We need a bench-top triple quadrupole GC-MS with its own three-axis syringe autosampler and forepump, for contract labs that test food and water for residues. They run it day and night, have their own technicians and pay for every repair, so downtime hurts them. Plan on 400 a year.

Everything has to stand on a bench 1,600 mm wide and 1,200 mm deep, under a hood 1,350 mm above it, and weigh no more than 150 kg together. Power is ordinary 230 V, 16 A sockets; helium comes at up to 10 bar in 1/8 inch tube. It should measure up to m/z 1,000. The oven goes to 450 °C, takes columns on 180 mm cages and must cool itself between runs. The two injectors and the line to the spectrometer go to 400 °C, the ion source to 350 °C. The sampler holds at least 140 vials of 12 x 32 mm, in racks on the 128 x 85.5 mm microplate footprint, and carries up to 0.1 kg at the needle end. It uses 10 µL syringes with 0.63 x 57 mm needles, doses in steps of 0.01 µL or finer, gets through a septum that resists with 8 N, and reaches at least 45 mm into the injector. Going from any station to any other shouldn't take more than 5 s.

The dirty parts of the ion source must come out without losing the vacuum. Filament and detector must be replaceable without taking the ion path apart, and septum and injector liner from above. Opening the oven has to stop heat and fan, and the needle mustn't drop when the power goes. It has to pass IEC 61010-1.

The designer's answer:

**What the numbers ask for**

Three demands shape the machine. Parts at 350 to 450 °C sit beside rubber seals, a septum and plastic covers. The needle must be pushed with 8 N, yet as a free 57 mm cantilever it buckles at 1.1 N (π²EI/(2L)², EI = 1,490 N mm²). And technicians must reach the wearing parts without dismantling the ion path.

**Four units across the bench**

From the left stand the forepump, the spectrometer (400 mm wide) and the chromatograph (440 mm). The sampler stands on the chromatograph's steel deck, so needle and injectors share one base. A turret with a round tray would be lower, but 140 vials at 13.5 mm pitch need a ring 600 mm across, and several rings need a radial axis anyway. A beam robot reaches three racks of 54, both injectors and the wash stations with plain X, Y and Z moves.

**Ions aside, neutrals straight on**

A straight ion guide is simpler, but neutrals from the source would fly down it towards the detector. Four S-bent 4 mm rods, with two 20° arcs of 100 mm radius, shift the ions by 2 x 100 x (1 - cos 20°) = 12 mm. The neutrals fly straight on and strike the guide's second mount, ahead of the stage wall with its 4.5 mm hole.

With one pump inlet, the column's helium would load the analyser directly. A split-flow turbo pump of 300 L/s gives the source its own inlet. The wall's hole is 16 mm², but the 0.3 mm gap round its sides and top adds 82 mm². At 31 L/s per cm² for helium, up to 30 L/s leaks across, so the pressure ratio is only about ten. What pressure that leaves round the rods, with the cell's argon added, has still to be worked out.

**Mass filters**

Rods of 9.5 mm round a field radius of 4.2 mm give a ratio of 1.13, close to a true quadrupole field. At 1 MHz, m/z 1,000 needs V = 0.706 m r²ω²/4e = 1.27 kV on each pair. The tank is sized for 1.4 kV, which reaches m/z 1,100; 0.39 mH with 65 pF rings at 1.0 MHz. Each rod is pulled by screws into vees of alumina pins. The pins' seats are jig ground in collars of the rods' own steel, so rods and collars expand alike.

**Vacuum vessel and source lock**

The manifold is hollowed from one aluminium block with 17 mm walls, so it has no welded seam to leak. Dowels in its bed locate every rod set.

Venting the 5.9 L room for each cleaning would cost a long pump-down. Instead, lenses, ion volume and repeller are stacked in a cartridge 22 mm across, which leaves through a ball valve of 23.5 mm bore. Sprung contacts and an open slot let it pull straight out. Two hatches with 84 mm openings in the lid lie over the filament and the detector.

**An oven that grows**

The folded stainless liner hangs on the front wall. Over 257 mm and 430 K it lengthens by 1.9 mm. Its air sleeves therefore end 2.5 mm short of the casing's outer face, with 1.5 mm of room a side, and the shutters close on the casing. Cooling by a motor-opened door would blow hot air at the technician. Three flaps on one shaft let cool air in to the fan's eye and send hot air out at the rear.

About 30 mm of ceramic fibre round 0.35 m² passes roughly 450 W at 450 °C, an estimate. The 1.8 kW heater has the rest for heating up.

**Hot lines through cold walls**

The transfer line meets the vessel only through a stainless thimble with a 0.8 mm wall: 18 W/mK x 45 mm² x 350 K / 37 mm = 8 W. A copper sleeve brings that heat from the jacket. At each injector a neck 8.2 mm outside, 6.8 mm inside and 8 mm long passes about 11 W at a 300 K difference, which a finned ring nut and a small fan take away from seals and septum.

**Three axes**

Each belt moves 40 mm a turn. With the arm fully out, arm, head, slide and payload (about 4.4 kg) load the X rail with some 12 N m in roll; its two 15 mm blocks hold about 45 N m each. The two Y blocks, 36 mm apart, see about 370 N each against 3.9 kN static.

| Axis | Needs | Has |
|---|---|---|
| X | 30 N to give 5 kg 6 m/s² | 35 N rated |
| Y | 9 N to give 4.4 kg 2 m/s² | 12 N rated |
| Z | 14 N down (septum 8, guide springs 6), 9 N weight | 40 N rated, power-off brake |

The plunger's screw has 10 mm lead, so a full step is 0.05 mm, or 0.008 µL in the 0.46 mm syringe bore.

**Keeping the needle straight**

A sprung foot on two rods holds the needle's tip in a 1 mm hole. When the tip meets a septum, the free length is at most 52 mm, clamped at the barrel and guided in the foot, and the buckling load rises to about 11 N. The foot also holds the vial down while the needle leaves.

**Processes for 400 a year**

Panels, pans, oven and brackets are laser-cut and folded, which needs no dedicated tools. Large covers are thermoformed ABS with 3° draft; small housings are moulded with 1° draft and even walls. Beam, arm and legs are sawn aluminium extrusions. Vessel parts, carriages and syringe holders are milled or turned. Pumps, motors, rails, latch, valves, heaters, gauges, multiplier and filament are bought, so operators can get spares.

**Leads and interlocks**

Flat cables on steel bands roll in loops inside beam, arm and head. The oven's latch switch and door button each drop a two-pole contactor ahead of heater and fan; a solenoid or a hand knob opens the latch. The oven screen has 8 mm slots and a 9 mm gap round it, too narrow for a 12 mm test finger. The sampler's stop button cuts all its drives, and the Z brake then closes.

**Assembly and service**

Rod sets, cell and source are built on a clean bench, set on their dowels and closed in the manifold, which then goes onto the base pan. The chromatograph is built round its liner and pushed against the spectrometer, so that the transfer line enters the oven. The sampler is then set on top, with three screws in each foot, and the forepump is connected last.

In service, the septum lies under a knurled cap and the injector liner under one ring nut. The detector lifts out on its bracket after two screws and its leads.

**Check against the brief**

- Size: met for the four units. With doors shut everything takes about 1,370 x 1,070 mm and is 1,202 mm high. The foreline hose arches over the forepump and lies on the bench behind it; looped to the left, it would hang some 65 mm past the bench's end and 180 mm below its top. The wash pumps' solvent and waste bottles aren't in the model yet and are meant for the floor; they need a place on the bench, unless the buyer agrees to the floor.
- Mass: met, about 133 kg.
- Supply: met; the chromatograph draws up to 9.7 A, the spectrometer with forepump about 5 A, the sampler about 1 A. Helium at 10 bar: to be proof-tested.
- m/z 1,000: met on voltage; to be tested on ions.
- Temperatures and self-cooling: to be tested, the lamp panel's among them. The 180 mm cage fits.
- Vials: met, 162, in racks of 128 x 85.5 mm. Needle depth: met, 50 mm. Dose step: met, 0.008 µL.
- Septum at 8 N: met by calculation, with a thin margin on the needle: 11 N if it is straight. Slightly bent needles, with their play in the foot's hole, must be tried before release.
- Payload 0.1 kg: met by calculation for rails and drives. The magnet that carries vials is an accessory and isn't in the model yet; its grip has to be worked out.
- Station to station: met by calculation, about 3.4 s over full travel.
- Source exchange under vacuum: provided for, but the exchange tool is a separate accessory; to be tested with it.
- Filament, detector, septum and liner access: met.
- Running day and night: not shown; the lives of belts, rails and flat cables have to be worked out and tested.
- Oven interlock and needle brake: provided. IEC 61010-1: to be tested.

Weak spots remain. The first guide mount stands 1 mm from the cartridge's hot nose, and PTFE is good to only about 260 °C. Both guide mounts are therefore machinable glass ceramic, which stands the heat but costs more and chips more easily. It doesn't yield either, so the guide's 115 mm steel rods have 0.5 mm of room to grow, enough for 250 K. On the door's hot steel pan the oven's lamp panel could reach 85 °C, which can burn a hand. It is bonded to the door's outer shell instead, 25 mm clear of the pan, with the rising air between them. Release waits until it has been measured with the oven at 450 °C. On the control, distribution and axis boards some plugs are alike but wired differently. Each of these has one pole blocked, in a place of its own, and its header lacks that pin, so that it fits nowhere else. The second injector is blanked until a column is fitted.

design.py (build123d, millimetres) builds the pieces and their assembly, and ends with product, the parts list, where each made piece names the folder of its shop programs. Its other words: bodies: what moves as one, the first standing still; joins: how the copies of a body hold; joints: a tree, each at 0 in the pose drawn; stops: copies that meet at the end of a range; couples: gears, screws, belts and cables; springs: their two ends; cables: drawn only; order: each copy with the way it comes from, and how far; show: about six seconds of the product at work; beside: lies by the product; bends: pressed aside as the other moves; edge: stands at a table's edge; yearly: how many are made in a year; spec: the ratings, loads, sizes and flows of such a product; drives: what moves each axis; tools: tool points with their payload. Part 1 of 7:

FILE: design.py
"""Triple quadrupole GC-MS: spectrometer, chromatograph, three-axis syringe sampler and forepump."""

import math
from collections import Counter
from functools import cache

from build123d import *


# Each unit has its own origin, with x to the right along the fronts, y to the rear and z up.
BENCH = Rot(0, 0, 90)
RIGHT, LEFT, REAR, FRONT, UP, DOWN = (1, 0, 0), (-1, 0, 0), (0, 1, 0), (0, -1, 0), (0, 0, 1), (0, 0, -1)
ADD, CUT = Mode.ADD, Mode.SUBTRACT
PITCH = {2.5: 0.45, 3: 0.5, 4: 0.7, 5: 0.8, 6: 1, 8: 1.25}
CLEARANCE = {2.2: 2.6, 2.5: 2.9, 3: 3.4, 4: 4.5, 5: 5.5, 6: 6.6}
COUNTERBORE = {2.2: 5.2, 2.5: 5.2, 3: 6.2, 4: 8, 5: 9.5, 6: 11}
PILOT = 1.8  # for the thread-forming screws
SKIN, PAN = 1.5, 2  # steel sheet of panels and of load-bearing pans
DRAFT, MOULD_DRAFT, CORE_DRAFT = 3, 1, 0.6  # formed covers; moulded walls; their bosses and pins


# ---------------------------------------------------------------- sketches


def outline(*points):
    """A closed sketch through (u, v) corners; a third number rounds the corner, or chamfers it if negative."""
    runs = []
    for k, point in enumerate(points):
        here, size = Vector(*point[:2]), point[2] if len(point) > 2 else 0
        back, on = ((Vector(*points[(k + step) % len(points)][:2]) - here).normalized() for step in (-1, 1))
        half = math.acos(max(-1, min(1, back.dot(on)))) / 2
        leg = size / math.tan(half) if size > 0 else -size
        crown = here + (back + on).normalized() * (size / math.sin(half) - size) if size > 0 else None
        runs.append((here + back * leg, crown, here + on * leg))
    edges = []
    for (start, crown, end), (following, _, _) in zip(runs, runs[1:] + runs[:1]):
        if (end - start).length > 1e-6:
            edges.append(Edge.make_line(start, end) if crown is None else Edge.make_three_point_arc(start, crown, end))
        if (following - end).length > 1e-6:
            edges.append(Edge.make_line(end, following))
    face = Face(Wire(edges))
    return face if face.normal_at().Z > 0 else -face


def corners(u0, u1, v0, v1, r=0):
    return [(u0, v0, r), (u1, v0, r), (u1, v1, r), (u0, v1, r)]


def rect(u0, u1, v0, v1, r=0):
    return outline(*corners(u0, u1, v0, v1, r))


def window(u, v, width, height, r=0):
    return rect(u - width / 2, u + width / 2, v - height / 2, v + height / 2, r)


def slot(u, v, width, height):
    return window(u, v, width, height, min(width, height) / 2)


def disc(u, v, d):
    return Face(Wire.make_circle(d / 2, Plane((u, v, 0))))


def polar(r, count, start=0, u=0, v=0):
    angles = [math.radians(start + 360 * k / count) for k in range(count)]
    return [(u + r * math.cos(a), v + r * math.sin(a)) for a in angles]


def hexagon(u, v, flats):
    return outline(*polar(flats / math.sqrt(3), 6, 0, u, v))


def row(first, pitch, count):
    return [first + pitch * k for k in range(count)]


def pair(centre, spacing):
    return row(centre - spacing / 2, spacing, 2)


def grid(us, vs):
    return [(u, v) for u in us for v in vs]


def shifted(points, by):
    """The corners of a closed outline, moved by a distance to the left of its direction, with radii to match."""
    moved = []
    for k, point in enumerate(points):
        here, r = Vector(*point[:2]), point[2] if len(point) > 2 else 0
        into = (here - Vector(*points[k - 1][:2])).normalized()
        out = (Vector(*points[(k + 1) % len(points)][:2]) - here).normalized()
        here += Vector(0, 0, 1).cross(into + out) * (by / (1 + into.dot(out)))
        moved.append((here.X, here.Y, r and r - by * math.copysign(1, into.cross(out).Z)))
    return moved


def strip(t, *points):
    """Bent sheet seen on edge: the metal lies left of the line; the inner radius is t, or a corner's third number."""
    line = [Vector(*p[:2]) for p in points]
    ways = [(b - a).normalized() for a, b in zip(line, line[1:])]
    near, far = [], []
    for point, here, into, out in zip(points, line, ways[:1] + ways, ways + ways[-1:]):
        turn, r = into.cross(out).Z, point[2] if len(point) > 2 else t
        across = here + Vector(0, 0, 1).cross(into + out) * (t / (1 + into.dot(out)))
        radii = (0, 0) if abs(turn) < 1e-9 else (r + t, r) if turn > 0 else (r, r + t)
        near.append((here.X, here.Y, radii[0]))
        far.append((across.X, across.Y, radii[1]))
    return outline(*near, *far[::-1])


# ---------------------------------------------------------------- features, used inside BuildPart


def unit(axis):
    return Vector(*(float(axis == a) for a in "xyz"))


def plane(axis, at=0):
    """Across x a sketch reads (y, z), across y (x, z), across z (x, y)."""
    return facing(unit(axis) * at, {"x": RIGHT, "y": FRONT, "z": UP}[axis])


def pad(axis, start, end, *sketches, mode=ADD):
    faces = [plane(axis, start).from_local_coords(face) for sketch in sketches for face in sketch.faces()]
    extrude(faces, end - start, dir=unit(axis), mode=mode)


def tapered(axis, start, end, *sketches, mode=ADD):
    """A moulded boss or hole, which widens from its start to its end."""
    way = unit(axis) * (end - start)
    for face in (plane(axis, start).from_local_coords(face) for sketch in sketches for face in sketch.faces()):
        extrude(face if face.normal_at().dot(way) > 0 else -face, way.length, taper=-CORE_DRAFT, mode=mode)


def pocket(axis, start, end, *sketches):
    pad(axis, start, end, *sketches, mode=CUT)


def bore(axis, start, end, d, *centres):
    pocket(axis, start, end, *(disc(u, v, d) for u, v in centres or [(0, 0)]))


def turned(*profile, on=Plane.XY, mode=ADD):
    """Revolves (radius, height) corners about the normal of a plane."""
    section = Plane(on.origin, on.x_dir, on.x_dir.cross(on.z_dir))
    revolve(section.from_local_coords(outline(*profile)), Axis(on.origin, on.z_dir), mode=mode)


def panel(axis, face, t, u0, u1, v0, v1, **flanges):
    """Sheet from its face through t, with edge flanges (left, right, low, high) on the side of t, or opposite if negative.
    A flange is its height, or (height, from, to) along its edge; the inner radius is the thickness."""
    thick, normal = abs(t), unit(axis) * math.copysign(1, t)
    along_u, along_v = (unit(a) for a in "xyz" if a != axis)
    edges = {"left": (u0, -1), "right": (u1, 1), "low": (v0, -1), "high": (v1, 1)}
    flat = {side: at - way * 2 * thick * (side in flanges) for side, (at, way) in edges.items()}
    pad(axis, face, face + t, rect(*flat.values()))
    for side, flange in flanges.items():
        across, along, ends = (along_u, along_v, ("low", "high")) if side in ("left", "right") else (along_v, along_u, ("left", "right"))
        full = [flat[end] - edges[end][1] * (end in flanges) for end in ends]
        height, start, end = flange if isinstance(flange, tuple) else (flange, *full)
        out, rise = across * edges[side][1], normal * math.copysign(1, height)
        origin = unit(axis) * (face + t * (height < 0)) + across * edges[side][0] + along * start
        section = strip(thick, (-2 * thick - 1, 0), (0, 0), (0, abs(height)))
        extrude(Plane(origin, out, out.cross(rise)).from_local_coords(section), end - start, dir=along)


def drafted(axis, rim, crown, points, edge, inset=0, skirt=0, bow=None, draft=DRAFT):
    """The body of a cover from its rim to its crown; with an inset the room inside it, which a skirt carries past the rim.
    bow: (middle, radius) of a crown that is curved across u."""
    way = math.copysign(1, crown - rim)
    base = plane(axis, rim - way * skirt).from_local_coords(outline(*shifted(points, inset - skirt * math.tan(math.radians(draft)))))
    base = base if base.normal_at().dot(unit(axis)) * way > 0 else -base
    body = Solid.extrude_taper(base, unit(axis) * (crown - rim + way * (skirt - inset + bool(bow))), draft)
    if bow:
        body = (body & Solid.make_cylinder(bow[1] - inset, 1000, Plane((bow[0], crown - way * bow[1], -100)))).solid()
    top = body.faces().sort_by(Axis((0, 0, 0), unit(axis) * way))[-1]
    return body.fillet(edge - inset, top.edges())


def formed(wall, **cover):
    """A shell of one wall."""
    add(drafted(**cover))
    add(drafted(inset=wall, skirt=1, **cover), mode=CUT)


def moulding(axis, rim, crown, points, edge=3):
    return dict(axis=axis, rim=rim, crown=crown, points=points, edge=edge, draft=MOULD_DRAFT)


def moulded(wall, cover, *bosses):
    """A moulded shell, with bosses that run from its rim to its crown and join its walls."""
    formed(wall, **cover)
    if bosses:
        tapered(cover["axis"], cover["rim"], cover["crown"], *bosses)
        add(drafted(**cover), mode=Mode.INTERSECT)


def tied(u, v, width, angle):
    """A boss at a point, with a rib of its width toward a wall."""
    return Pos(u, v) * Rot(0, 0, angle) * rect(-width / 2, 4 * width, -width / 2, width / 2, width / 2)


def facing(at, way):
    """The plane at a point whose normal points that way."""
    return Plane(at, (0, 1, 0) if abs(way[0]) > 0.9 else (1, 0, 0), way)


def against(way):
    return tuple(-w for w in way)


def spot(way, level, u, v):
    """The point (u, v) of a sketch across that way, at a level along its axis."""
    return (level, u, v) if way[0] else (u, level, v) if way[1] else (u, v, level)


def blind_thread(on, d, depth):
    """A tapped hole into the plane, with the tap drill's run-out and point."""
    core, floor = (d - PITCH[d]) / 2, depth + 1.5 * PITCH[d] + 0.1
    turned((0, 0), (d / 2, 0), (d / 2, depth), (core, depth), (core, floor), (0, floor + 0.6 * core), on=on, mode=CUT)


def passage(start, way, d, depth):
    """A drilling at any angle, which ends in the drill's point."""
    turned((0, -d), (d / 2, -d), (d / 2, depth), (0, depth + 0.3 * d), on=Plane(start, z_dir=way), mode=CUT)


# ---------------------------------------------------------------- screws

SCREW_STANDARDS = {"Cap screw": "ISO4762", "Button screw": "ISO7380", "Set screw": "ISO4026", "Tapping screw": "TAPPING"}
SCREW_SETS, SCREW_COUNT = [], Counter()
STUD, STUDDED = 5, ("Standoff", "Ceramic standoff")  # the male end of a standoff


class Screws:
    """Like screws in one unit: the way they point, the level and sketch points of their heads, and the length they clamp."""

    def __init__(self, kind, d, length, frames, way, level, points, grip=0):
        self.kind, self.d, self.length, self.frames = kind, d, length, frames if isinstance(frames, list) else [frames]
        self.way, self.level, self.points, self.grip = way, level, points, grip
        self.size = f"{d}x{length}" if kind == "Tapping screw" else f"M{d}x{length}"
        self.name, self.axis = f"{kind} {self.size}", "xyz"[[abs(w) for w in way].index(1)]
        self.places = [frame * facing(spot(way, level, *p), against(way)).location for frame in self.frames for p in points]
        self.copies = [f"{self.name}-{SCREW_COUNT[self.name] + k + 1}" for k in range(len(self.places))]
        SCREW_COUNT[self.name] += len(self.places)
        SCREW_SETS.append(self)

    def depth(self, below_head):
        return self.level + sum(self.way) * below_head

    def threads(self, depth):
        """The tapped holes of a bought part that take these screws."""
        ends = [[spot(self.way, self.depth(self.grip + s), *p) for s in (0, depth)] for p in self.points]
        return [female(self.d, a, b) for a, b in ends]


def cap(*sizes):
    return Screws("Cap screw", *sizes)


def button(*sizes):
    return Screws("Button screw", *sizes)


def grub(*sizes):
    return Screws("Set screw", *sizes)


def tapping(*sizes):
    return Screws("Tapping screw", 2.2, *sizes)


def standoffs(*sizes):
    return Screws("Standoff", *sizes)


def on_standoffs(posts, length, grip):
    """The screws that hold a plate on standoffs."""
    return button(posts.d, length, posts.frames, posts.way, posts.depth(-posts.length - grip), posts.points, grip)


def female(d, start, end, pitch=None):
    return {"male": False, "d": d, "pitch": pitch or PITCH[d], "from": list(start), "to": list(end)}


def male(d, start, end, pitch=None):
    return {**female(d, start, end, pitch), "male": True}


def clearance(*sets, sunk=0):
    """Clearance holes through what the screws clamp, with a counterbore where the heads are sunk."""
    for screws in sets:
        bore(screws.axis, screws.level, screws.depth(screws.grip), CLEARANCE[screws.d], *screws.points)
        if sunk:
            bore(screws.axis, screws.level, screws.depth(-sunk), COUNTERBORE[screws.d], *screws.points)


def tapped(*sets, through=0):
    """The threads for the screws: through a wall of that thickness, or blind."""
    for screws in sets:
        if through:
            bore(screws.axis, screws.depth(screws.grip), screws.depth(screws.grip + through), screws.d, *screws.points)
            continue
        for point in screws.points:
            mouth = facing(spot(screws.way, screws.depth(screws.grip), *point), screws.way)
            reach = STUD if screws.kind in STUDDED else screws.length - screws.grip
            blind_thread(mouth, screws.d, reach + 1.5 * PITCH[screws.d] + 0.05)


def piloted(*sets):
    """Pilot holes for thread-forming screws in plastic."""
    for screws in sets:
        bore(screws.axis, screws.depth(screws.grip), screws.depth(screws.length + 1.5), PILOT, *screws.points)


@cache
def make_screw(kind, d, length):
    head, height, edge, key = {
        "Cap screw": ({2.5: 4.5, 3: 5.5, 4: 7, 5: 8.5, 6: 10}.get(d), d, -0.08 * d, 0.8 * d),
        "Button screw": (1.9 * d, 0.55 * d, 0.45 * d, 0.63 * d),
        "Tapping screw": (4.2, 1.8, 0.9, 1.6),
        "Set screw": (d, 0, 0, 0.5 * d),
    }[kind]
    crown = [(head / 2, 0), (head / 2, height, edge)] if height else []
    with BuildPart() as part:
        turned((0, -length), (d / 2, -length, -0.12 * d), (d / 2, 0), *crown, (0, height))
        pocket("z", height, height - 0.35 * d, hexagon(0, 0, key))
    return part.part


@cache
def make_standoff(kind, d, length):
    """A standoff has a stud; a pillar is tapped right through."""
    with BuildPart() as part:
        pad("z", 0, length, disc(0, 0, 8) if kind == "Ceramic standoff" else hexagon(0, 0, {3: 5.5, 4: 7}[d]))
        if kind in STUDDED:
            pad("z", 0, -STUD, disc(0, 0, d))
        bore("z", length, max(length - 9, 0.6) if kind in STUDDED else 0, d)
    return part.part


def fasteners(name):
    """Every copy of one screw or standoff, in its place."""
    sets = [s for s in SCREW_SETS if s.name == name]
    kind, d, length = sets[0].kind, sets[0].d, sets[0].length
    shape = (make_screw if kind in SCREW_STANDARDS else make_standoff)(kind, d, length)
    return [place * shape for s in sets for place in s.places]


# ---------------------------------------------------------------- circuit boards

BOARD = 1.6
BOARD_MARGIN, PLUG_MARGIN = 4, 6  # from the edges to the mounting holes and to the plugs


class Board:
    """A board on standoffs: its size, the face (way into it, level) and middle where it stands, and the plugs along its two long edges.
    On an outer cover of that thickness it stands on pillars, which are screwed from outside. A long board has posts across its middle as well."""

    def __init__(self, width, height, frames, way, level, u, v, plugs, lift=6, holes=None, cover=0, middle=(0,)):
        self.width, self.height, self.plugs = width, height, {}
        long, short = max(width, height) - 4 * BOARD_MARGIN, min(width, height)
        for names, across in zip(plugs, pair(0, short - 2 * PLUG_MARGIN)):
            for k, name in enumerate(names):
                along = long * ((k + 0.5) / len(names) - 0.5)
                self.plugs[name] = (along, across) if width > height else (across, along)
        self.holes = holes or grid(pair(0, width - 2 * BOARD_MARGIN), pair(0, height - 2 * BOARD_MARGIN)) + grid([0], middle) * (long > 120)
        self.posts = Screws("Pillar" if cover else "Standoff", 3, lift, frames, way, level, [(u + a, v + b) for a, b in self.holes])
        self.outside = [button(3, 6, frames, against(way), level + cover * sum(way), self.posts.points, cover)] if cover else []
        self.screws = on_standoffs(self.posts, 6, BOARD)
        seat = facing(spot(way, self.posts.depth(-lift), u, v), against(way)).location
        self.places = [frame * seat for frame in self.posts.frames]


def make_board(board):
    with BuildPart() as part:
        pad("z", 0, BOARD, window(0, 0, board.width, board.height))
        bore("z", 0, BOARD, 3.2, *board.holes)
    return part.part


# ================================================================ parts that both cabinets share

FOOT = 12
FLOOR = FOOT + PAN
PAN_RIM, PAN_SCREW_Z = 22, 26
WALL_Y = 30  # face of both front walls
WALL_FLANGE, WALL_SCREW = 20, 13
EAVE = 388  # top of the side panels and doors
COVER_WALL = 3
DOOR_BACK, DOOR_LOW = 24, 16
DOOR_RIM, RIM_GAP = DOOR_BACK - SKIN, 0.3  # a formed shell stands on its bosses, with its trimmed rim just clear
DOOR_WALL, MOULD_WALL = 2.4, 2.5
HINGE_Y, HINGE_LEVELS, HINGE_HALF, HINGE_SCREW_X = 27, (40, 325), 20, -35  # hinges
DOOR_SWING = 95
CATCH_PITCH, LUG = 20, 1.5
BEZEL_HEIGHT, BEZEL_SCREW, LAMP_PITCH, LAMP_HOLE = 36, 13, 20, 5.2
SOCKETS = {  # width, height and depth of the body behind the panel; pitch of the screws; width and height of the flange
    "mains": (28, 44, 30, 54, 31, 62),
    "outlet": (24, 32, 26, 40, 27, 50),  # IEC 60320 sheet F, flanged
    "data": (10.4, 27, 14, 33.3, 12.5, 39.1),  # D-sub, shell A
    "network": (17, 20, 24, 30, 20, 38),
}

MS = BENCH
GC_X = 405
GC = BENCH * Pos(GC_X, 0, 0)


def hinge_points(axis_x, upper):
    return [(axis_x + HINGE_SCREW_X, z + HINGE_HALF * upper + dz) for z in HINGE_LEVELS for dz in pair(HINGE_HALF / 2, 10)]


def socket_screws(frame, way, level, placed):
    """Two screws for each (kind, u, v) socket, above and below it."""
    ears = [(u, z) for kind, u, v in placed for z in pair(v, SOCKETS[kind][3])]
    return button(3, 6, frame, way, level - 2 * sum(way), ears, 2)


def socket_holes(screws, placed):
    pocket(screws.axis, screws.depth(2), screws.depth(2 + SKIN), *(window(u, v, *(s + 0.6 for s in SOCKETS[kind][:2]), 1) for kind, u, v in placed))
    tapped(screws, through=SKIN)


def socket_places(screws, placed, kind):
    seats = [facing(spot(screws.way, screws.depth(2), u, v), against(screws.way)) for k, u, v in placed if k == kind]
    return [screws.frames[0] * seat.location for seat in seats]


def make_foot():
    with BuildPart() as part:
        turned((0, -FOOT), (13, -FOOT, 2), (15, 0), (2.5, 0), (2.5, 6), (0, 6))
    return part.part


def make_hinge_fixed():
    with BuildPart() as part:
        pad("z", 0, HINGE_HALF, rect(HINGE_SCREW_X - 6, 0, -2.5, 3), disc(0, 0, 5.6), rect(0, 8, 0, 3))
        pad("z", HINGE_HALF, 2 * HINGE_HALF, rect(4, 8, 0, 3))  # stop lug
        pad("z", HINGE_HALF, HINGE_HALF + 15, disc(0, 0, 3))
        bore("y", -3, 3, 4, *grid([HINGE_SCREW_X], pair(HINGE_HALF / 2, 10)))
    return part.part


def make_hinge_moving():
    heel = polar(8, 1, -DOOR_SWING)[0]
    with BuildPart() as part:
        pad("z", HINGE_HALF, 2 * HINGE_HALF, rect(HINGE_SCREW_X - 6, 0, -3, 2.5), disc(0, 0, 5.6), outline((0, 0), (-3, 0), (-3, heel[1]), heel))
        bore("z", HINGE_HALF, HINGE_HALF + 16, 3.1)
        bore("y", -3, 3, 4, *grid([HINGE_SCREW_X], pair(1.5 * HINGE_HALF, 10)))
    return part.part


def make_door_catch():
    with BuildPart() as part:
        pad("y", DOOR_BACK, WALL_Y, window(0, 0, 30, 14, 2))
        bore("y", WALL_Y, DOOR_BACK + 0.5, 3, *grid(pair(0, CATCH_PITCH), [0]))
    return part.part


def make_door_boss(length):
    """Bonded inside a door shell."""
    with BuildPart() as part:
        turned((0, 0), (7, 0, -0.5), (7, length), (0, length))
        blind_thread(Plane.XY, 4, 10)
    return part.part


def bezel_shape(width, depth):
    return moulding("z", 0, depth, corners(*pair(0, width), *pair(0, BEZEL_HEIGHT), BEZEL_HEIGHT / 2 - 1))


def make_bezel(width, depth, lamps, push_button=None):
    """An oval lamp panel that stands on the door pan and looks through the shell."""
    screws = grid(pair(0, width - BEZEL_HEIGHT), [BEZEL_SCREW])
    with BuildPart() as part:
        moulded(MOULD_WALL, bezel_shape(width, depth), *(tied(*p, 4.6, 90) for p in screws))
        bore("z", 0, 9.5, PILOT, *screws)
        bore("z", depth - MOULD_WALL, depth, LAMP_HOLE, *grid(lamps, [0]))
        if push_button is not None:
            bore("z", depth - MOULD_WALL, depth, 16.2, (push_button, 0))
    return part.part


def make_lamp():
    with BuildPart() as part:
        turned((0, 0), (2.9, 0), (2.9, 1), (2.5, 1), (2.5, 8.6, 2.4), (0, 8.6))
        pad("z", 0, -4, *(window(x, 0, 0.5, 0.5) for x in pair(0, 2.5)))
    return part.part


def make_push_button():
    with BuildPart() as part:
        turned((0, -16), (8, -16), (8, 0), (10, 0), (10, 2, -0.8), (7, 2), (7, 3.5, 1), (0, 3.5))
    return part.part


def make_button_nut():
    with BuildPart() as part:
        pad("z", 0, 3, hexagon(0, 0, 19) - disc(0, 0, 16))
    return part.part


def make_grommet(hole, cable, wall, tight=0.1):
    """Pushed into a wall from z = 0; its retaining lip is left off"""
    with BuildPart() as part:
        turned((cable / 2 + 0.2, -wall), (hole / 2 + tight, -wall), (hole / 2 + tight, 0), (hole / 2 + 1.5, 0), (hole / 2 + 1.5, 1.5, 0.7), (cable / 2 + 0.2, 1.5))
    return part.part


def make_earth_lug():
    with BuildPart() as part:
        pad("z", 0, LUG, disc(0, 0, 9) - disc(0, 0, 4.3), rect(3, 8, -2, 2))
        pad("x", 7, 15, disc(0, 2.3, 4.6))
    return part.part


def make_earth_nut():
    with BuildPart() as part:
        pad("z", 0, 3.2, hexagon(0, 0, 7) - disc(0, 0, 4))
    return part.part


def make_socket(kind):
    width, height, depth, pitch, *flange = SOCKETS[kind]
    with BuildPart() as part:
        pad("z", 0, 2, window(0, 0, *flange, 1.5))
        pad("z", 0, -depth, window(0, 0, width, height, 1))
        if kind == "data":
            pad("z", 2, 8, outline((-3.9, -12.7, 2), (3.9, -11.3, 2), (3.9, 11.3, 2), (-3.9, 12.7, 2)))
            bore("z", 2, 8, 1.1, *grid([-1.42], row(-9.59, 2.74, 8)), *grid([1.42], row(-8.22, 2.74, 7)))
        else:
            pocket("z", 2, -depth / 2, window(0, 0, width - 5, height - 8, 2))
            pad("z", -depth / 2, -1, *(window(0, y, width / 5, 1.6) for y in row(-height / 5, height / 5, 3)))
        bore("z", 0, 2, 3.2, *grid([0], pair(0, pitch)))
    return part.part


def make_gas_fitting():
    """Bulkhead union for 1/8 inch tube, with its compression nut."""
    with BuildPart() as part:
        turned((0, -14), (4, -14), (4, 18), (0, 18))
        pad("z", 0, 4, hexagon(0, 0, 13))
        pad("z", 7, 17, hexagon(0, 0, 11))
        bore("z", -14, 18, 3.2)
    return part.part


def make_fitting_nut():
    with BuildPart() as part:
        pad("z", 0, 4, hexagon(0, 0, 13))
        bore("z", 0, 4, 8)
    return part.part


def make_o_ring(inner, cord):
    with BuildPart() as part:
        Torus((inner + cord) / 2, cord / 2)
    return part.part


def o_ring_groove(axis, face, way, u, v, inner, cord):
    """A face groove that squeezes the ring by a quarter."""
    pocket(axis, face, face + way * 0.75 * cord, disc(u, v, inner + 2.8 * cord) - disc(u, v, inner))


def o_ring_place(frame, axis, face, way, u, v, cord):
    return frame * plane(axis, face + way * 0.375 * cord).location * Pos(u, v)


def make_power_supply(length, width, height):
    """Enclosed switch-mode supply, with four mounting ears."""
    with BuildPart() as part:
        pad("z", 0, height, window(0, 0, length, width, 2))
        pad("z", 0, 2, window(0, 0, length + 24, width - 20, 3))
        pocket("z", height, height - 1, *(slot(x, 0, 4, width - 30) for x in row(-length / 2 + 25, 10, int(length / 10) - 4)))
        bore("z", 0, 2, 3.4, *supply_ears(length, width))
    return part.part


def supply_ears(length, width, u=0, v=0):
    return grid(pair(u, length + 13), pair(v, width - 34))


# ================================================================ parts that all belt drives share: 2 mm pitch, 6 wide

STEPPERS = {"NEMA 17": (42.3, 31, 22), "NEMA 14": (35.2, 26, 22), "NEMA 11": (28.2, 23, 22)}  # square, hole pitch, pilot
X_STEPPER, Y_STEPPER, Z_STEPPER = ("NEMA 17", 38), ("NEMA 14", 26), ("NEMA 14", 52)
PLUNGER_STEPPER, SHUTTER_STEPPER = ("NEMA 11", 32), ("NEMA 17", 38)
MOTOR_SHAFT, SHAFT_FLAT = 24, 2
BELT_WIDTH, BELT_BACK = 6, 0.8
PULLEY_TEETH, PULLEY_MIDDLE = 20, 11.5
IDLER_WIDTH, IDLER_SPACER = 9, 6
CLAMP_THICK, CLAMP_WIDTH, CLAMP_PITCH = 3, 18, 12
STOP_D, STOP_HEIGHT, OVERRUN = 8, 7, 2  # the rails run on past the buffers by as much as these can give
SWITCH_LENGTH, SWITCH_WIDTH, SWITCH_HEIGHT = 20, 7, 8
STEEL_GAP, WEAK_GAP = 1, 0.8  # from a sensor to a steel block, and to aluminium
RAILS = {15: (10, 32, 42, 16, 25, 20, 5.5), 12: (8, 27, 35, 13, 20, 15, 3.5), 9: (6.5, 20, 29, 10, 15, 10, 3)}
# rail height; block width, length and top; its hole pitch across and along; rail under a screw's head


def pulley_radius(teeth):
    return teeth / math.pi - 0.254


def overrun(span):
    return span[0] - OVERRUN, span[1] + OVERRUN


def buffers(span):
    return span[0] - STOP_D / 2, span[1] + STOP_D / 2


BELT_IN = pulley_radius(PULLEY_TEETH)
BELT_OUT = BELT_IN + BELT_BACK
BELT_LEAD = 2 * PULLEY_TEETH


def motor_holes(size, u=0, v=0):
    return grid(pair(u, STEPPERS[size][1]), pair(v, STEPPERS[size][1]))


def block_holes(size, across, centres):
    """(across, along) of the tapped holes in guide blocks."""
    return [p for centre in centres for p in grid(pair(across, RAILS[size][4]), pair(centre, RAILS[size][5]))]


def make_stepper(size, length, tail=0):
    """The fixed part of a stepper, face at z = 0; the tail holds its encoder or brake."""
    square, _, pilot = STEPPERS[size]
    with BuildPart() as part:
        pad("z", 0, -length, window(0, 0, square, square, -square / 12))
        pocket("z", -7, 7 - length, window(0, 0, square + 2, square + 2) - window(0, 0, square + 0.1, square + 0.1, -square / 6))
        pad("z", 0, 2, disc(0, 0, pilot))
        if tail:
            pad("z", -length, -length - tail, disc(0, 0, square - 3))
        bore("z", -6, 6 - length, square / 2 + 0.4)
        bore("z", 2, 2 - length, 5.06)
        bore("z", 0, -5, 2.5 if size == "NEMA 11" else 3, *motor_holes(size))
    return part.part


def make_stepper_rotor(size, length, screw=0):
    """Rotor and shaft, with a flat, or with a lead screw of that length."""
    drum = STEPPERS[size][0] / 4
    nose = [(2.5, 3), (3, 3), (3, screw, -0.6), (0, screw)] if screw else [(2.5, MOTOR_SHAFT, -0.3), (0, MOTOR_SHAFT)]
    with BuildPart() as part:
        turned((0, 2.1 - length), (2.5, 2.1 - length), (2.5, 6.1 - length), (drum, 6.1 - length), (drum, -6.1), (2.5, -6.1), *nose)
        if not screw:
            pocket("z", 3, MOTOR_SHAFT, rect(SHAFT_FLAT, 3, -3, 3))
    return part.part


def make_pulley(teeth, shaft):
    r = pulley_radius(teeth)
    with BuildPart() as part:
        pad("z", 8, 15, disc(0, 0, 2 * r))
        bore("z", 8, 15, 1.15, *polar(r - 0.2, teeth))
        pad("z", 0, 7, disc(0, 0, shaft + 11))
        pad("z", 7, 8, disc(0, 0, 2 * r + 3))
        pad("z", 15, 16, disc(0, 0, 2 * r + 3))
        bore("z", 0, 16, shaft + 0.02)
        bore("x", 0, shaft + 6, 3, (0, 3.5))
    return part.part


def make_idler_sleeve():
    with BuildPart() as part:
        turned((1.6, 0), (2.5, 0), (2.5, 2), (3.5, 2), (3.5, 7), (2.5, 7), (2.5, IDLER_WIDTH), (1.6, IDLER_WIDTH))
    return part.part


def make_idler_wheel():
    with BuildPart() as part:
        turned((4.2, 0.3), (9, 0.3), (9, 1.1), (BELT_IN, 1.1), (BELT_IN, 7.9), (9, 7.9), (9, 8.7), (4.2, 8.7),
               (2.8, 7.05), (3.53, 7.05), (3.53, 1.95), (2.8, 1.95))
    return part.part


def make_idler_spacer():
    with BuildPart() as part:
        turned((1.6, 0), (4, 0, -0.3), (4, IDLER_SPACER, -1), (1.6, IDLER_SPACER))
    return part.part


def make_belt(centres, teeth=PULLEY_TEETH):
    """A closed belt from the motor's pulley at the origin to a second one on +x; its teeth are not drawn."""
    def loop(grow):
        r0, r1 = BELT_IN + grow, pulley_radius(teeth) + grow
        lean = math.degrees(math.asin((r1 - r0) / centres))
        (a, b), (c, d) = polar(r0, 1, 90 + lean)[0], polar(r1, 1, 90 + lean, centres)[0]
        return Face(Wire([Edge.make_three_point_arc((a, b), (-r0, 0), (a, -b)), Edge.make_line((a, -b), (c, -d)),
                          Edge.make_three_point_arc((c, -d), (centres + r1, 0), (c, d)), Edge.make_line((c, d), (a, b))]))

    with BuildPart() as part:
        pad("z", -BELT_WIDTH / 2, BELT_WIDTH / 2, loop(BELT_BACK) - loop(0))
    return part.part


def clamp_section():
    return rect(-10, 10, 0, CLAMP_THICK).cut(*(window(x, 0, 1, 1.4) for x in row(-8, 2, 9)))


def make_belt_clamp():
    """Toothed plate that presses the belt onto a carriage; the belt runs along x."""
    with BuildPart() as part:
        pad("y", *pair(0, CLAMP_WIDTH), clamp_section())
        bore("z", 0, CLAMP_THICK, 3.4, *grid([0], pair(0, CLAMP_PITCH)))
    return part.part


def make_rail(size, start, end, holes):
    """Miniature profile rail along x."""
    height, grip = RAILS[size][0], RAILS[size][6]
    with BuildPart() as part:
        pad("x", start, end, rect(-size / 2, size / 2, 0, height, -0.4))
        pocket("x", start, end, *(window(y, height - 2.2, 2, 1.6) for y in pair(0, size)))
        bore("z", 0, height, 3.5, *grid(holes, [0]))
        bore("z", grip, height, 6, *grid(holes, [0]))
    return part.part


def make_guide_block(size):
    height, width, length, top = RAILS[size][:4]
    with BuildPart() as part:
        pad("x", -length / 2, length / 2, rect(-width / 2, width / 2, size / 3 - 1, top, -0.4))
        pocket("x", -length / 2, length / 2, rect(-size / 2 - 0.03, size / 2 + 0.03, 0, height + 0.03))
        pad("x", -length / 2, length / 2, *(window(y, height - 2.2, 1.9, 1.54) for y in pair(0, size)))  # ball rows
        bore("z", top, top - min(4, top - height - 0.3), 3, *[(v, u) for u, v in block_holes(size, 0, [0])])
    return part.part


def make_end_stop():
    with BuildPart() as part:
        turned((1.6, 0), (STOP_D / 2, 0), (STOP_D / 2, STOP_HEIGHT, 0.5), (1.6, STOP_HEIGHT))
    return part.part


def make_home_switch():
    with BuildPart() as part:
        pad("z", 0, SWITCH_HEIGHT, window(0, 0, SWITCH_LENGTH, SWITCH_WIDTH, 0.5))
        bore("z", 0, SWITCH_HEIGHT, 3.2)
    return part.part


def stance(frame, at, up, along):
    """The place of a piece whose z points up and whose x points along."""
    return frame * Plane(at, along, up).location


def seats(screws):
    """The places of round parts that stand under the heads of these screws."""
    return [place * Pos(0, 0, -screws.grip) for place in screws.places]


# ================================================================ spectrometer: cabinet

MS_W, MS_REAR, MS_TOP = 400, 872, 440
MS_ROOF = MS_TOP - COVER_WALL
MS_SEAM = 588  # between the blue panel and the service panel
PORTAL_Y = MS_SEAM - 20
CORNER_R, CORNER_EDGE = 24, [(74, FOOT), (42, 200, 900), (38, EAVE)]  # the blue panel's front corner and its edge toward the door
MS_FEET = grid(pair(MS_W / 2, 330), [70, 450, 830])
MS_COVER = dict(axis="z", rim=EAVE + 1, crown=MS_TOP, points=corners(0, MS_W, 18, MS_SEAM + 30, 25), edge=10)
COVER_VENTS = row(180, 12, 32)
VENT_COLUMNS, VENT_PITCH = row(102, 51, 9), 30
NOTCH_X = (238, 342)
MS_DOOR = dict(axis="y", rim=DOOR_RIM - RIM_GAP, crown=0, edge=6,
               points=[(77, DOOR_LOW, 8), (392, DOOR_LOW, 8), (392, EAVE, 8), (NOTCH_X[1], EAVE, 8), (NOTCH_X[1], 252, 12),
                       (NOTCH_X[0], 232, 12), (NOTCH_X[0], EAVE, 8), (41, EAVE, 8), (45, 200, 900)])
MS_HINGE_X, CREASE = 395.5, 0.9
MS_CATCH, MS_DOOR_PORT = (110, 200), (378, 190)
MS_BEZEL_W, MS_BEZEL_X, MS_BEZEL_Z = 104, 153, (353, 297)
MS_BEZEL_DEPTH = DOOR_RIM + 1
MS_LAMPS, PANEL_LAMPS, BUTTON_X = row(-30, LAMP_PITCH, 4), row(5, LAMP_PITCH, 2), -24
MS_SOCKETS = [("mains", 780, 330), ("outlet", 780, 268), ("data", 705, 325), ("data", 705, 270), ("data", 660, 325), ("network", 660, 270)]
MS_FITTINGS = [(y, 405) for y in row(718, 36, 3)]
FILTER_AT, FILTER_SIZE = (745, 162), (200, 132)
FAN, FAN_DEPTH, FAN_PITCH = 92, 25, 82.5
FAN_Y = pair(FILTER_AT[0], 96)
FORELINE_HOLE = (287, 105)
BARB_D, BARB_BORE, BARB_LENGTH = 19.5, 16, 25  # inside the 19 x 25 foreline hose
CARRIER_X, CARRIER_Y, CARRIER_TOP = 120, (90, 550), 250  # board carrier
MS_SUPPLY, MS_SUPPLY_AT = (215, 115, 50), (150, 700)
HV_SUPPLY, HV_SUPPLY_AT = (90, 64, 30), (300, 640)
PUMP_RELAY_AT, ARGON_AT, ARGON_SIZE = (45, 700), (330, 535), (28, 64, 70)
SERVICE_OPENING = 124  # in the roof, over the detector's hatch

MS_SIDE_Z = (60, 374)
MS_FRONT_SCREWS = button(3, 6, MS, REAR, WALL_Y, grid(row(100, 100, 3), [PAN_SCREW_Z]), SKIN)
MS_REAR_SCREWS = button(3, 6, MS, FRONT, MS_REAR, grid(row(100, 100, 3), [PAN_SCREW_Z]), SKIN)
PORTAL_SCREWS = button(4, 8, MS, DOWN, FLOOR + SKIN, [(34, PORTAL_Y + 22), (380, PORTAL_Y + 22)], SKIN)
BLUE_SCREWS = button(3, 6, MS, RIGHT, 0, [*grid([WALL_Y + WALL_SCREW, MS_SEAM - 9], MS_SIDE_Z), (310, PAN_SCREW_Z)], SKIN)
SERVICE_SCREWS = button(3, 6, MS, RIGHT, 0, [*grid([MS_SEAM + 10, MS_REAR - WALL_SCREW], MS_SIDE_Z), (730, PAN_SCREW_Z)], SKIN)
MS_RIGHT_SCREWS = button(3, 6, MS, LEFT, MS_W, [*grid([WALL_Y + WALL_SCREW, MS_SEAM, MS_REAR - WALL_SCREW], MS_SIDE_Z), (310, PAN_SCREW_Z)], SKIN)
MS_COVER_SCREWS = button(3, 8, MS, DOWN, MS_TOP, grid(pair(MS_W / 2, 300), [WALL_Y + WALL_SCREW, MS_SEAM - 9]), COVER_WALL)
HOOD_SCREWS = button(3, 6, MS, DOWN, MS_ROOF + SKIN, grid(pair(MS_W / 2, 300), [MS_SEAM + 10, MS_REAR - WALL_SCREW]), SKIN)
MS_HINGE_WALL = button(4, 6, MS, FRONT, WALL_Y + SKIN, hinge_points(MS_HINGE_X, 0), SKIN)
MS_HINGE_DOOR = button(4, 6, MS, REAR, DOOR_RIM, hinge_points(MS_HINGE_X, 1), SKIN)
MS_CATCH_SCREWS = button(3, 6, MS, FRONT, WALL_Y + SKIN, grid(pair(MS_CATCH[0], CATCH_PITCH), MS_CATCH[1:]), SKIN)
MS_BOSS_SCREWS = button(4, 10, MS, FRONT, DOOR_BACK, [(120, 50), (330, 50), (75, 330), (367, 280)], SKIN)
MS_BEZEL_SCREWS = tapping(9.5, MS, FRONT, DOOR_BACK, grid(pair(MS_BEZEL_X, MS_BEZEL_W - BEZEL_HEIGHT), [z + BEZEL_SCREW for z in MS_BEZEL_Z]), SKIN)
MS_SOCKET_SCREWS = socket_screws(MS, RIGHT, 0, MS_SOCKETS)
FILTER_SCREWS = button(3, 8, MS, RIGHT, -4, grid(pair(FILTER_AT[0], FILTER_SIZE[0] - 14), pair(FILTER_AT[1], FILTER_SIZE[1] - 14)), 4)
FAN_SCREWS = cap(3, 30, MS, LEFT, SKIN + FAN_DEPTH, [(y + s * FAN_PITCH / 2, FILTER_AT[1] + s * FAN_PITCH / 2) for y in FAN_Y for s in (-1, 1)], FAN_DEPTH)
CARRIER_SCREWS = button(4, 8, MS, DOWN, FLOOR + PAN, grid([CARRIER_X + 15], row(CARRIER_Y[0] + 30, 200, 3)), PAN)
MS_SUPPLY_SCREWS = button(3, 6, MS, DOWN, FLOOR + 2, [(u, v) for v, u in supply_ears(*MS_SUPPLY[:2], *MS_SUPPLY_AT[::-1])], 2)
HV_SUPPLY_SCREWS = button(3, 6, MS, DOWN, FLOOR + 2, supply_ears(*HV_SUPPLY[:2], *HV_SUPPLY_AT), 2)
PUMP_RELAY_SCREWS = button(3, 8, MS, DOWN, FLOOR + 4, grid(PUMP_RELAY_AT[:1], pair(PUMP_RELAY_AT[1], 48)), 4)
ARGON_SCREWS = button(4, 8, MS, UP, FOOT, grid(ARGON_AT[:1], pair(ARGON_AT[1], 48)), PAN)
MS_EARTH_SCREW = button(4, 8, MS, UP, FOOT, [(45, 800)], PAN)
PANEL_EARTH_SCREW = button(4, 8, MS, RIGHT, 0, [(825, 330)], SKIN)
CONTROL_BOARD = Board(160, 100, MS, RIGHT, CARRIER_X, 200, 185, (["network", "foreline gauge", "ion gauge"], ["door", "supply"]))
LENS_BOARD = Board(160, 100, MS, RIGHT, CARRIER_X, 420, 185, (["source", "cell"], ["supply"]))
POWER_BOARD = Board(200, 80, MS, RIGHT, CARRIER_X, 420, 75, (["control", "source heater", "lens", "rf 1", "rf 2", "rf 3", "rf 4", "electrometer"],
                                                            ["turbo", "line heater", "valves", "argon", "fans", "forepump", "high voltage", "supply"]), middle=pair(0, 44))


def points_on(screws, axis, start, end):
    """The screws of a set that lie between two values of their sketch's u (0) or v (1)."""
    return [p for p in screws.points if start <= p[axis] <= end]


def wall_threads(sets, y0, y1, x_faces):
    """M3 threads in a wall's side flanges for the panels' screws that lie between y0 and y1."""
    for screws, x in zip(sets, x_faces):
        bore("x", x, x + sum(screws.way) * SKIN, 3, *[p for p in points_on(screws, 0, y0, y1) if p[1] > PAN_SCREW_Z])


def pan_threads(*sets):
    """M3 threads in a base pan's rim."""
    for screws in sets:
        bore(screws.axis, screws.depth(SKIN), screws.depth(SKIN + PAN), 3, *points_on(screws, 1, 0, PAN_SCREW_Z))


def roof_threads(roof, y0, y1, *sets):
    bore("z", roof, roof - SKIN, 3, *[p for screws in sets for p in points_on(screws, 1, y0, y1)])


def make_ms_base():
    with BuildPart() as part:
        panel("z", FOOT, PAN, SKIN, MS_W - SKIN, WALL_Y + SKIN, MS_REAR - SKIN, left=PAN_RIM, right=PAN_RIM, low=PAN_RIM, high=PAN_RIM)
        bore("z", FOOT, FLOOR, 5, *MS_FEET)
        tapped(PORTAL_SCREWS, CARRIER_SCREWS, STAND_SCREWS, MS_SUPPLY_SCREWS, HV_SUPPLY_SCREWS, PUMP_RELAY_SCREWS, through=PAN)
        clearance(MS_EARTH_SCREW, ARGON_SCREWS)
        pan_threads(MS_FRONT_SCREWS, MS_REAR_SCREWS, BLUE_SCREWS, SERVICE_SCREWS, MS_RIGHT_SCREWS)
    return part.part


def make_ms_front_wall():
    side = (WALL_FLANGE, 36, EAVE - 2)
    with BuildPart() as part:
        panel("y", WALL_Y, SKIN, SKIN, MS_W - SKIN, FOOT, MS_ROOF, left=side, right=side, high=(WALL_FLANGE, 30, MS_W - 30))
        pocket("y", WALL_Y, WALL_Y + SKIN, rect(0, 25, EAVE, MS_TOP), rect(MS_W - 25, MS_W, EAVE, MS_TOP))
        pocket("y", WALL_Y, WALL_Y + SKIN, rect(NOTCH_X[0] + 4, NOTCH_X[1] - 4, 245, 368, 6))  # the vacuum lock looks through
        bore("y", WALL_Y, WALL_Y + SKIN, 16, MS_DOOR_PORT)
        clearance(MS_FRONT_SCREWS, MS_HINGE_WALL, MS_CATCH_SCREWS)
        wall_threads((BLUE_SCREWS, MS_RIGHT_SCREWS), 0, 60, (SKIN, MS_W - SKIN))
        roof_threads(MS_ROOF, 0, 60, MS_COVER_SCREWS)
    return part.part


def make_ms_portal():
    """The frame behind the seam of the side panels."""
    side = (40, 36, EAVE - 2)
    with BuildPart() as part:
        panel("y", PORTAL_Y, SKIN, SKIN, MS_W - SKIN, FLOOR, MS_ROOF, left=side, right=side, high=(40, 30, MS_W - 30), low=(32, 8, MS_W - 8))
        pocket("y", PORTAL_Y, PORTAL_Y + 40, rect(60, 368, 0, 400, 10))
        pocket("y", PORTAL_Y, PORTAL_Y + SKIN, rect(0, 25, EAVE, MS_TOP), rect(MS_W - 25, MS_W, EAVE, MS_TOP), rect(0, 8, 0, 34), rect(MS_W - 8, MS_W, 0, 34))
        clearance(PORTAL_SCREWS)
        wall_threads((BLUE_SCREWS, SERVICE_SCREWS, MS_RIGHT_SCREWS), PORTAL_Y, PORTAL_Y + 40, (SKIN, SKIN, MS_W - SKIN))
        roof_threads(MS_ROOF, PORTAL_Y, PORTAL_Y + 40, MS_COVER_SCREWS, HOOD_SCREWS)
    return part.part


def make_ms_rear_wall():
    side = (WALL_FLANGE, 36, 420)
    with BuildPart() as part:
        panel("y", MS_REAR, -SKIN, SKIN, MS_W - SKIN, FOOT, MS_ROOF, left=side, right=side, high=(WALL_FLANGE, 16, MS_W - 16))
        pocket("y", MS_REAR, MS_REAR - SKIN, outline((0, 424), (13, 437), (0, 437)))
        pocket("y", MS_REAR, MS_REAR - SKIN, *(slot(x, z, 6, 70) for x, z in grid(row(65, 18, 16), (250, 340))))
        bore("y", MS_REAR, MS_REAR - SKIN, 32, FORELINE_HOLE)
        clearance(MS_REAR_SCREWS)
        wall_threads((SERVICE_SCREWS, MS_RIGHT_SCREWS), 800, MS_REAR, (SKIN, MS_W - SKIN))
        roof_threads(MS_ROOF, 800, MS_REAR, HOOD_SCREWS)
    return part.part


def make_blue_panel():
    vents = [(y, 357 - VENT_PITCH * (k + n % 2 / 2)) for n, y in enumerate(VENT_COLUMNS) for k in range(11 - n % 2)]
    with BuildPart() as part:
        pad("z", FOOT, EAVE, strip(SKIN, (0, MS_SEAM), (0, 0, CORNER_R - SKIN), (90, 0)))
        pocket("y", -1, 2 * SKIN, outline(*CORNER_EDGE, (100, EAVE), (100, FOOT)))
        pocket("x", 0, SKIN, *(slot(y, z, 30, 6) for y, z in vents))
        pocket("x", 0, SKIN, outline((33, 150, 0.3), (39, 260, 1200), (33, 370, 0.3), (27, 260, 1200)))  # finger grip
        clearance(BLUE_SCREWS)
    return part.part


def make_corner_cap():
    """Closes the ledge on top of the blue corner."""
    with BuildPart() as part:
        pad("z", EAVE - 10, EAVE, outline((SKIN, WALL_Y - 1), (SKIN, SKIN, CORNER_R - SKIN), (37, SKIN), (37, WALL_Y - 1)))
        pocket("z", EAVE - 10, EAVE - 2, outline((4, WALL_Y - 3.5), (4, 4, CORNER_R - 4), (34.5, 4), (34.5, WALL_Y - 3.5)))
    return part.part


def make_service_panel():
    """The rear part of the left side and of the roof, with all connections."""
    with BuildPart() as part:
        pad("y", MS_SEAM + 1, MS_REAR, strip(SKIN, (MS_W, MS_ROOF + SKIN), (0, MS_ROOF + SKIN, 12), (0, FOOT)))
        pocket("x", 0, SKIN, *(slot(y, z, 8, 60) for fan in FAN_Y for y, z in grid(row(fan - 33, 11, 7), FILTER_AT[1:])))
        socket_holes(MS_SOCKET_SCREWS, MS_SOCKETS)
        bore("x", 0, SKIN, 8.4, *MS_FITTINGS)
        pocket("z", MS_ROOF, MS_ROOF + SKIN, window(*HATCHES[1], SERVICE_OPENING, SERVICE_OPENING, 4))
        tapped(FILTER_SCREWS, FAN_SCREWS, SERVICE_LID_SCREWS, through=SKIN)
        clearance(SERVICE_SCREWS, HOOD_SCREWS, PANEL_EARTH_SCREW)
    return part.part


def make_service_lid():
    with BuildPart() as part:
        pad("z", MS_ROOF + SKIN, MS_ROOF + 2 * SKIN, window(*HATCHES[1], SERVICE_OPENING + 24, SERVICE_OPENING + 24, 4))
        clearance(SERVICE_LID_SCREWS)
    return part.part

def make_air_filter():
    width, height = FILTER_SIZE
    with BuildPart() as part:
        pad("x", -4, 0, window(*FILTER_AT, width, height, 5))
        pocket("x", -4, 0, *(window(FILTER_AT[0], z, width - 30, 4) for z in row(FILTER_AT[1] - 32, 8, 9)))
        pocket("x", -4, 0, *(window(FILTER_AT[0], z, width - 8, 7) for z in pair(FILTER_AT[1], FAN_PITCH)))
        clearance(FILTER_SCREWS)
    return part.part


def make_cooling_fan():
    with BuildPart() as part:
        pad("z", 0, FAN_DEPTH, window(0, 0, FAN, FAN, 5) - disc(0, 0, FAN - 4))
        pad("z", 0, 3, window(0, 0, FAN - 2, 4), window(0, 0, 4, FAN - 2))
        pad("z", 0, FAN_DEPTH - 3, disc(0, 0, 36))
        for angle in row(0, 360 / 7, 7):
            with Locations(Rot(0, 0, angle) * Pos(29, 0, 13) * Rot(40, 0, 0)):
                Box(26, 20, 1.2)
        bore("z", 0, FAN_DEPTH, 4.3, *grid(pair(0, FAN_PITCH), pair(0, FAN_PITCH)))
    return part.part


def make_ms_right_panel():
    with BuildPart() as part:
        pad("x", MS_W - SKIN, MS_W, outline((WALL_Y, FOOT, 2), (MS_REAR, FOOT, 2), (MS_REAR, MS_ROOF), (MS_SEAM + 1, MS_ROOF), (MS_SEAM + 1, EAVE), (WALL_Y, EAVE, 2)))
        bore("x", MS_W - SKIN, MS_W, LAGGING_D + 2, TRANSFER)
        clearance(MS_RIGHT_SCREWS)
    return part.part


def cover_vents():
    return Sketch([slot(y, 411, 6.5, 18) for y in COVER_VENTS])


def make_ms_top_cover():
    with BuildPart() as part:
        formed(COVER_WALL, **MS_COVER)
        pocket("y", MS_SEAM, MS_REAR, rect(-10, MS_W + 10, EAVE, MS_TOP + 10))
        pocket("x", -1, 9, cover_vents())
        clearance(MS_COVER_SCREWS)
    return part.part


def ms_bezel_openings():
    return Sketch([window(MS_BEZEL_X, z, MS_BEZEL_W + 0.5, BEZEL_HEIGHT + 0.5, BEZEL_HEIGHT / 2 - 1) for z in MS_BEZEL_Z])


def door_creases():
    return Sketch([strip(3.2, (70, 258), (232, 208, 480), (378, 246)), strip(3.2, (248, 205), (262, 90))])


def make_ms_door_shell():
    with BuildPart() as part:
        formed(DOOR_WALL, **MS_DOOR)
        pocket("y", 0, DOOR_WALL, ms_bezel_openings())
        pocket("y", 0, CREASE, door_creases())
    return part.part


def make_ms_door_pan():
    with BuildPart() as part:
        pad("y", DOOR_RIM, DOOR_BACK, outline(*MS_DOOR["points"]))
        bore("y", DOOR_RIM, DOOR_BACK, 12, *grid([MS_BEZEL_X], MS_BEZEL_Z))
        clearance(MS_HINGE_DOOR, MS_BOSS_SCREWS, MS_BEZEL_SCREWS)
    return part.part


def make_board_carrier():
    with BuildPart() as part:
        panel("x", CARRIER_X, PAN, *CARRIER_Y, FLOOR, CARRIER_TOP, low=26, left=20, right=20)
        pocket("x", CARRIER_X, CARRIER_X + PAN, window(200, 75, 150, 70, 10))
        tapped(CONTROL_BOARD.posts, LENS_BOARD.posts, POWER_BOARD.posts, through=PAN)
        clearance(CARRIER_SCREWS)
    return part.part


def make_argon_controller():
    """Meters the collision gas."""
    width, length, height = ARGON_SIZE
    with BuildPart() as part:
        pad("z", FLOOR, FLOOR + 24, window(*ARGON_AT, width, length, 1))
        pad("z", FLOOR + 24, FLOOR + height, window(*ARGON_AT, width, length - 6, 3))
        bore("z", FLOOR, FLOOR + 8, 4, *ARGON_SCREWS.points)
    return part.part


# ================================================================ spectrometer: vacuum system and ion path

ION_Z, SOURCE_X, SOURCE_Y = 315, 292, 125
GUIDE_R, GUIDE_ANGLE, GUIDE_ROD, GUIDE_PITCH = 100, 20, 4, 8
ANALYSER_X = SOURCE_X - 2 * GUIDE_R * (1 - math.cos(math.radians(GUIDE_ANGLE)))
MANIFOLD_X, MANIFOLD_Y, MANIFOLD_Z = (219, 355), (80, 790), (262, 362)
MANIFOLD_WALL, BED, LID = 17, 276, 12
MANIFOLD_MID = sum(MANIFOLD_X) / 2
ROOM = (MANIFOLD_X[0] + MANIFOLD_WALL, MANIFOLD_X[1] - MANIFOLD_WALL, MANIFOLD_Y[0] + MANIFOLD_WALL, MANIFOLD_Y[1] - MANIFOLD_WALL)
ROOM_R, SEAL_LAND = 12, 5
STAND_Y, CROSS_STAND = (MANIFOLD_Y[0], 740), (222, 495)  # the third stand is turned, and holds the manifold lengthwise
HATCHES, HATCH, HATCH_THICK, HATCH_BORE = grid([MANIFOLD_MID], (139, 728)), 112, 6, 84  # over the filament and the multiplier
TURBO_Y, TURBO_PORT, TURBO_FLANGE = 351, 88, 12
INTERSTAGE_Y, INTERSTAGE_PORT = 235, 50  # the pump's second inlet, for the source's room
TRANSFER, TRANSFER_HOLE = (SOURCE_Y, ION_Z), 32
TRANSFER_X, LAGGING_D = (SOURCE_X + 11.5, 522), 48
THIMBLE_X, THIMBLE_BORE, THIMBLE_WALL, THIMBLE_HOLE = (316, 318), 17, 0.8, 19
JACKET_X, JACKET_D, JACKET_HEATER, CONDUCTOR_D, CONDUCTOR_GRIP = (368, 514), 28, (0, -9.5), 12, 12
MOUNT_THICK, MOUNT_HALF, MOUNT_FOOT, MOUNT_PITCH = 14, 23.5, 8, 70
DOWEL_D, DOWEL_TIGHT, DOWEL_SLIP, DOWEL_SUNK, DOWEL_PITCH = 3, 2.99, 3.02, 6, 56  # ISO 2338; pressed into the bed
GUIDE_Y = (163, 267)  # middles of the guide's mounts
SEAT_DEPTH, CELL_SPIGOT, GUIDE_BORE, CELL_BORE = 12.5, 3, 10.5, 12
STAGE_WALL_Y, BAFFLE_Y = 276, 685
ROD_D, ROD_LENGTH, ROD_THREAD, FIELD_R = 9.5, 140, 5, 4.2
PIN_D, PIN_SEAT, PIN_ANGLE, ROD_GAP, COLLAR_EYE = 5, 4.99, 60, 1.5, 22  # two pins make a vee for each rod, and hold it so far from the collar
BUSH_D, BUSH_HEIGHT, BUSH_SPIGOT = 8, 4, (5, 3)
QUAD_Y, COLLAR_SPACING = (351, 611), 88
CELL_Y, CELL_TUBE, CELL_ROD, CELL_ROD_R = (433, 529), 36, 6, 6.5
FEEDTHROUGH_Y, RF_Y, RF_PIN_PITCH = (140, 300), (200, QUAD_Y[0], 480, QUAD_Y[1]), 8  # RF for the guide, the first filter, the cell and the second filter
HV_FEEDTHROUGHS = grid((320, 249), [718])  # in the bed: dynode, multiplier
VALVE_Y = (200, 480, 660)
GAUGE_AT = (324, 480)
SOURCE_SIZE, SLEEVE_D, SLEEVE_BORE = (44, 54, 40), 22, 16
YOKE_X, YOKE_Z, YOKE = -25, (-32, 42), 3  # the filament lifts out under the upper magnet
BALL_D, BALL_Y, LOCK_BORE, LOCK_THREAD, LOCK_HALF, LOCK_FRONT = 40, 58, 23.5, 26, 32, 24
LEVER_X, LEVER_HALF, LEVER_LENGTH = (-43, -35), 7, 62
RF_BOX, RF_DEPTH, RF_COIL_Y, RF_COIL_D, RF_PORT = (110, 92), 60, 44, 50, (25, -39, 6)
DETECTOR_Y = 735

SOURCE = MS * Pos(SOURCE_X, SOURCE_Y, ION_Z)
CARTRIDGE = SOURCE * Rot(-90, 0, 0)  # z runs with the ions
LOCK = MS * Pos(SOURCE_X, BALL_Y, ION_Z)
TURBO = MS * Pos(MANIFOLD_MID, TURBO_Y, MANIFOLD_Z[0])
QUADS = [MS * Pos(ANALYSER_X, y, ION_Z) for y in QUAD_Y]
COLLARS = [quad * Pos(0, y, 0) for quad in QUADS for y in pair(0, COLLAR_SPACING)]
CELL_ENDS = [MS * Pos(ANALYSER_X, y, ION_Z) * Rot(0, 0, turn) for y, turn in zip(CELL_Y, (0, 180))]
GUIDE_MOUNTS = [MS * Pos(x, y, ION_Z) * Rot(0, 0, turn) for x, y, turn in zip((SOURCE_X, ANALYSER_X), GUIDE_Y, (0, 180))]
RF_BOXES = [MS * Pos(MANIFOLD_X[0], y, ION_Z) for y in RF_Y]
STANDS = [*(Pos(MANIFOLD_MID, y, 0) for y in STAND_Y), Pos(*CROSS_STAND, 0) * Rot(0, 0, -90)]
MOUNT_BASE = BED - ION_Z
ROD_R = FIELD_R + ROD_D / 2
ROD_BACK = ROD_R + ROD_D / 2
ROD_PINS = [polar((ROD_D + PIN_D) / 2, 1, angle, *rod)[0] for k, rod in enumerate(polar(ROD_R, 4)) for angle in pair(90 * k, 2 * PIN_ANGLE)]
MOUNTS = [*zip((SOURCE_X, ANALYSER_X), GUIDE_Y), *grid([ANALYSER_X], [*(y for middle in QUAD_Y for y in pair(middle, COLLAR_SPACING)), *CELL_Y])]
# Each set of rods stands on two dowels: one in the round hole of its first mount, and one in the slot of its second.
MOUNT_DOWELS = [MS.inverse() * mount * Pos(pair(0, DOWEL_PITCH)[k % 2], 0, MOUNT_BASE) for k, mount in enumerate([*GUIDE_MOUNTS, *COLLARS, *CELL_ENDS])]
SOURCE_DOWELS = grid(pair(0, 32), [-12.5])
STAND_FEET, STAND_HEADS = grid(pair(0, 100), [-12]), grid(pair(0, 100), [15])


def on_stands(points):
    return [tuple((stand * Pos(*p)).position)[:2] for stand in STANDS for p in points]


def mount_screws(mounts):
    return cap(4, 16, MS, DOWN, BED + MOUNT_FOOT, [(u, y) for x, y in mounts for u in pair(x, MOUNT_PITCH)], MOUNT_FOOT)


STAND_SCREWS = button(4, 8, MS, DOWN, FLOOR + PAN, on_stands(STAND_FEET), PAN)
MANIFOLD_SCREWS = cap(5, 10, MS, UP, MANIFOLD_Z[0] - PAN, on_stands(STAND_HEADS), PAN)
LID_SCREWS = cap(5, 20, MS, DOWN, MANIFOLD_Z[1] + LID, grid(pair(MANIFOLD_MID, 126), row(105, 132, 6)), LID)
HATCH_SCREWS = cap(4, 12, MS, DOWN, MANIFOLD_Z[1] + LID + HATCH_THICK, [p for x, y in HATCHES for p in grid(pair(x, 94), pair(y, 94))], HATCH_THICK)
SERVICE_LID_SCREWS = button(3, 6, MS, DOWN, MS_ROOF + 2 * SKIN, grid(*(pair(middle, SERVICE_OPENING + 12) for middle in HATCHES[1])), SKIN)
TURBO_SCREWS = cap(6, 20, MS, UP, MANIFOLD_Z[0] - TURBO_FLANGE, grid(pair(MANIFOLD_MID, 104), [INTERSTAGE_Y - 27, *pair(TURBO_Y, 104)]), TURBO_FLANGE)
LOCK_SCREWS = cap(5, 50, MS, REAR, MANIFOLD_Y[0] - 42, grid(pair(SOURCE_X, 50), pair(ION_Z, 50)), 42)
TRANSFER_SCREWS = cap(4, 16, MS, LEFT, MANIFOLD_X[1] + 8, polar(18, 3, 90, *TRANSFER), 8)
SOURCE_SCREWS = cap(4, 50, MS, DOWN, BED + 45, grid(pair(SOURCE_X, 32), pair(SOURCE_Y, 38)), 45)
GUIDE_SCREWS, QUAD_SCREWS, CELL_SCREWS = mount_screws(MOUNTS[:2]), mount_screws(MOUNTS[2:6]), mount_screws(MOUNTS[6:])
BAFFLE_SCREWS = button(4, 8, MS, DOWN, BED + 1, grid(pair(ANALYSER_X, MOUNT_PITCH), [y + 10 for y in (STAGE_WALL_Y, BAFFLE_Y)]), 1)
DETECTOR_SCREWS = button(4, 8, MS, DOWN, BED + PAN, grid(pair(ANALYSER_X, 30), [DETECTOR_Y + 12]), PAN)
ROD_WAYS, ROD_GRIP = (DOWN, UP, LEFT, RIGHT), MOUNT_HALF + BUSH_HEIGHT - ROD_BACK
ROD_SCREWS = [[cap(3, 18, COLLARS[2 * q:2 * q + 2], way, -(MOUNT_HALF + BUSH_HEIGHT) * sum(way), [(0, 0)], ROD_GRIP) for way in ROD_WAYS] for q in (0, 1)]
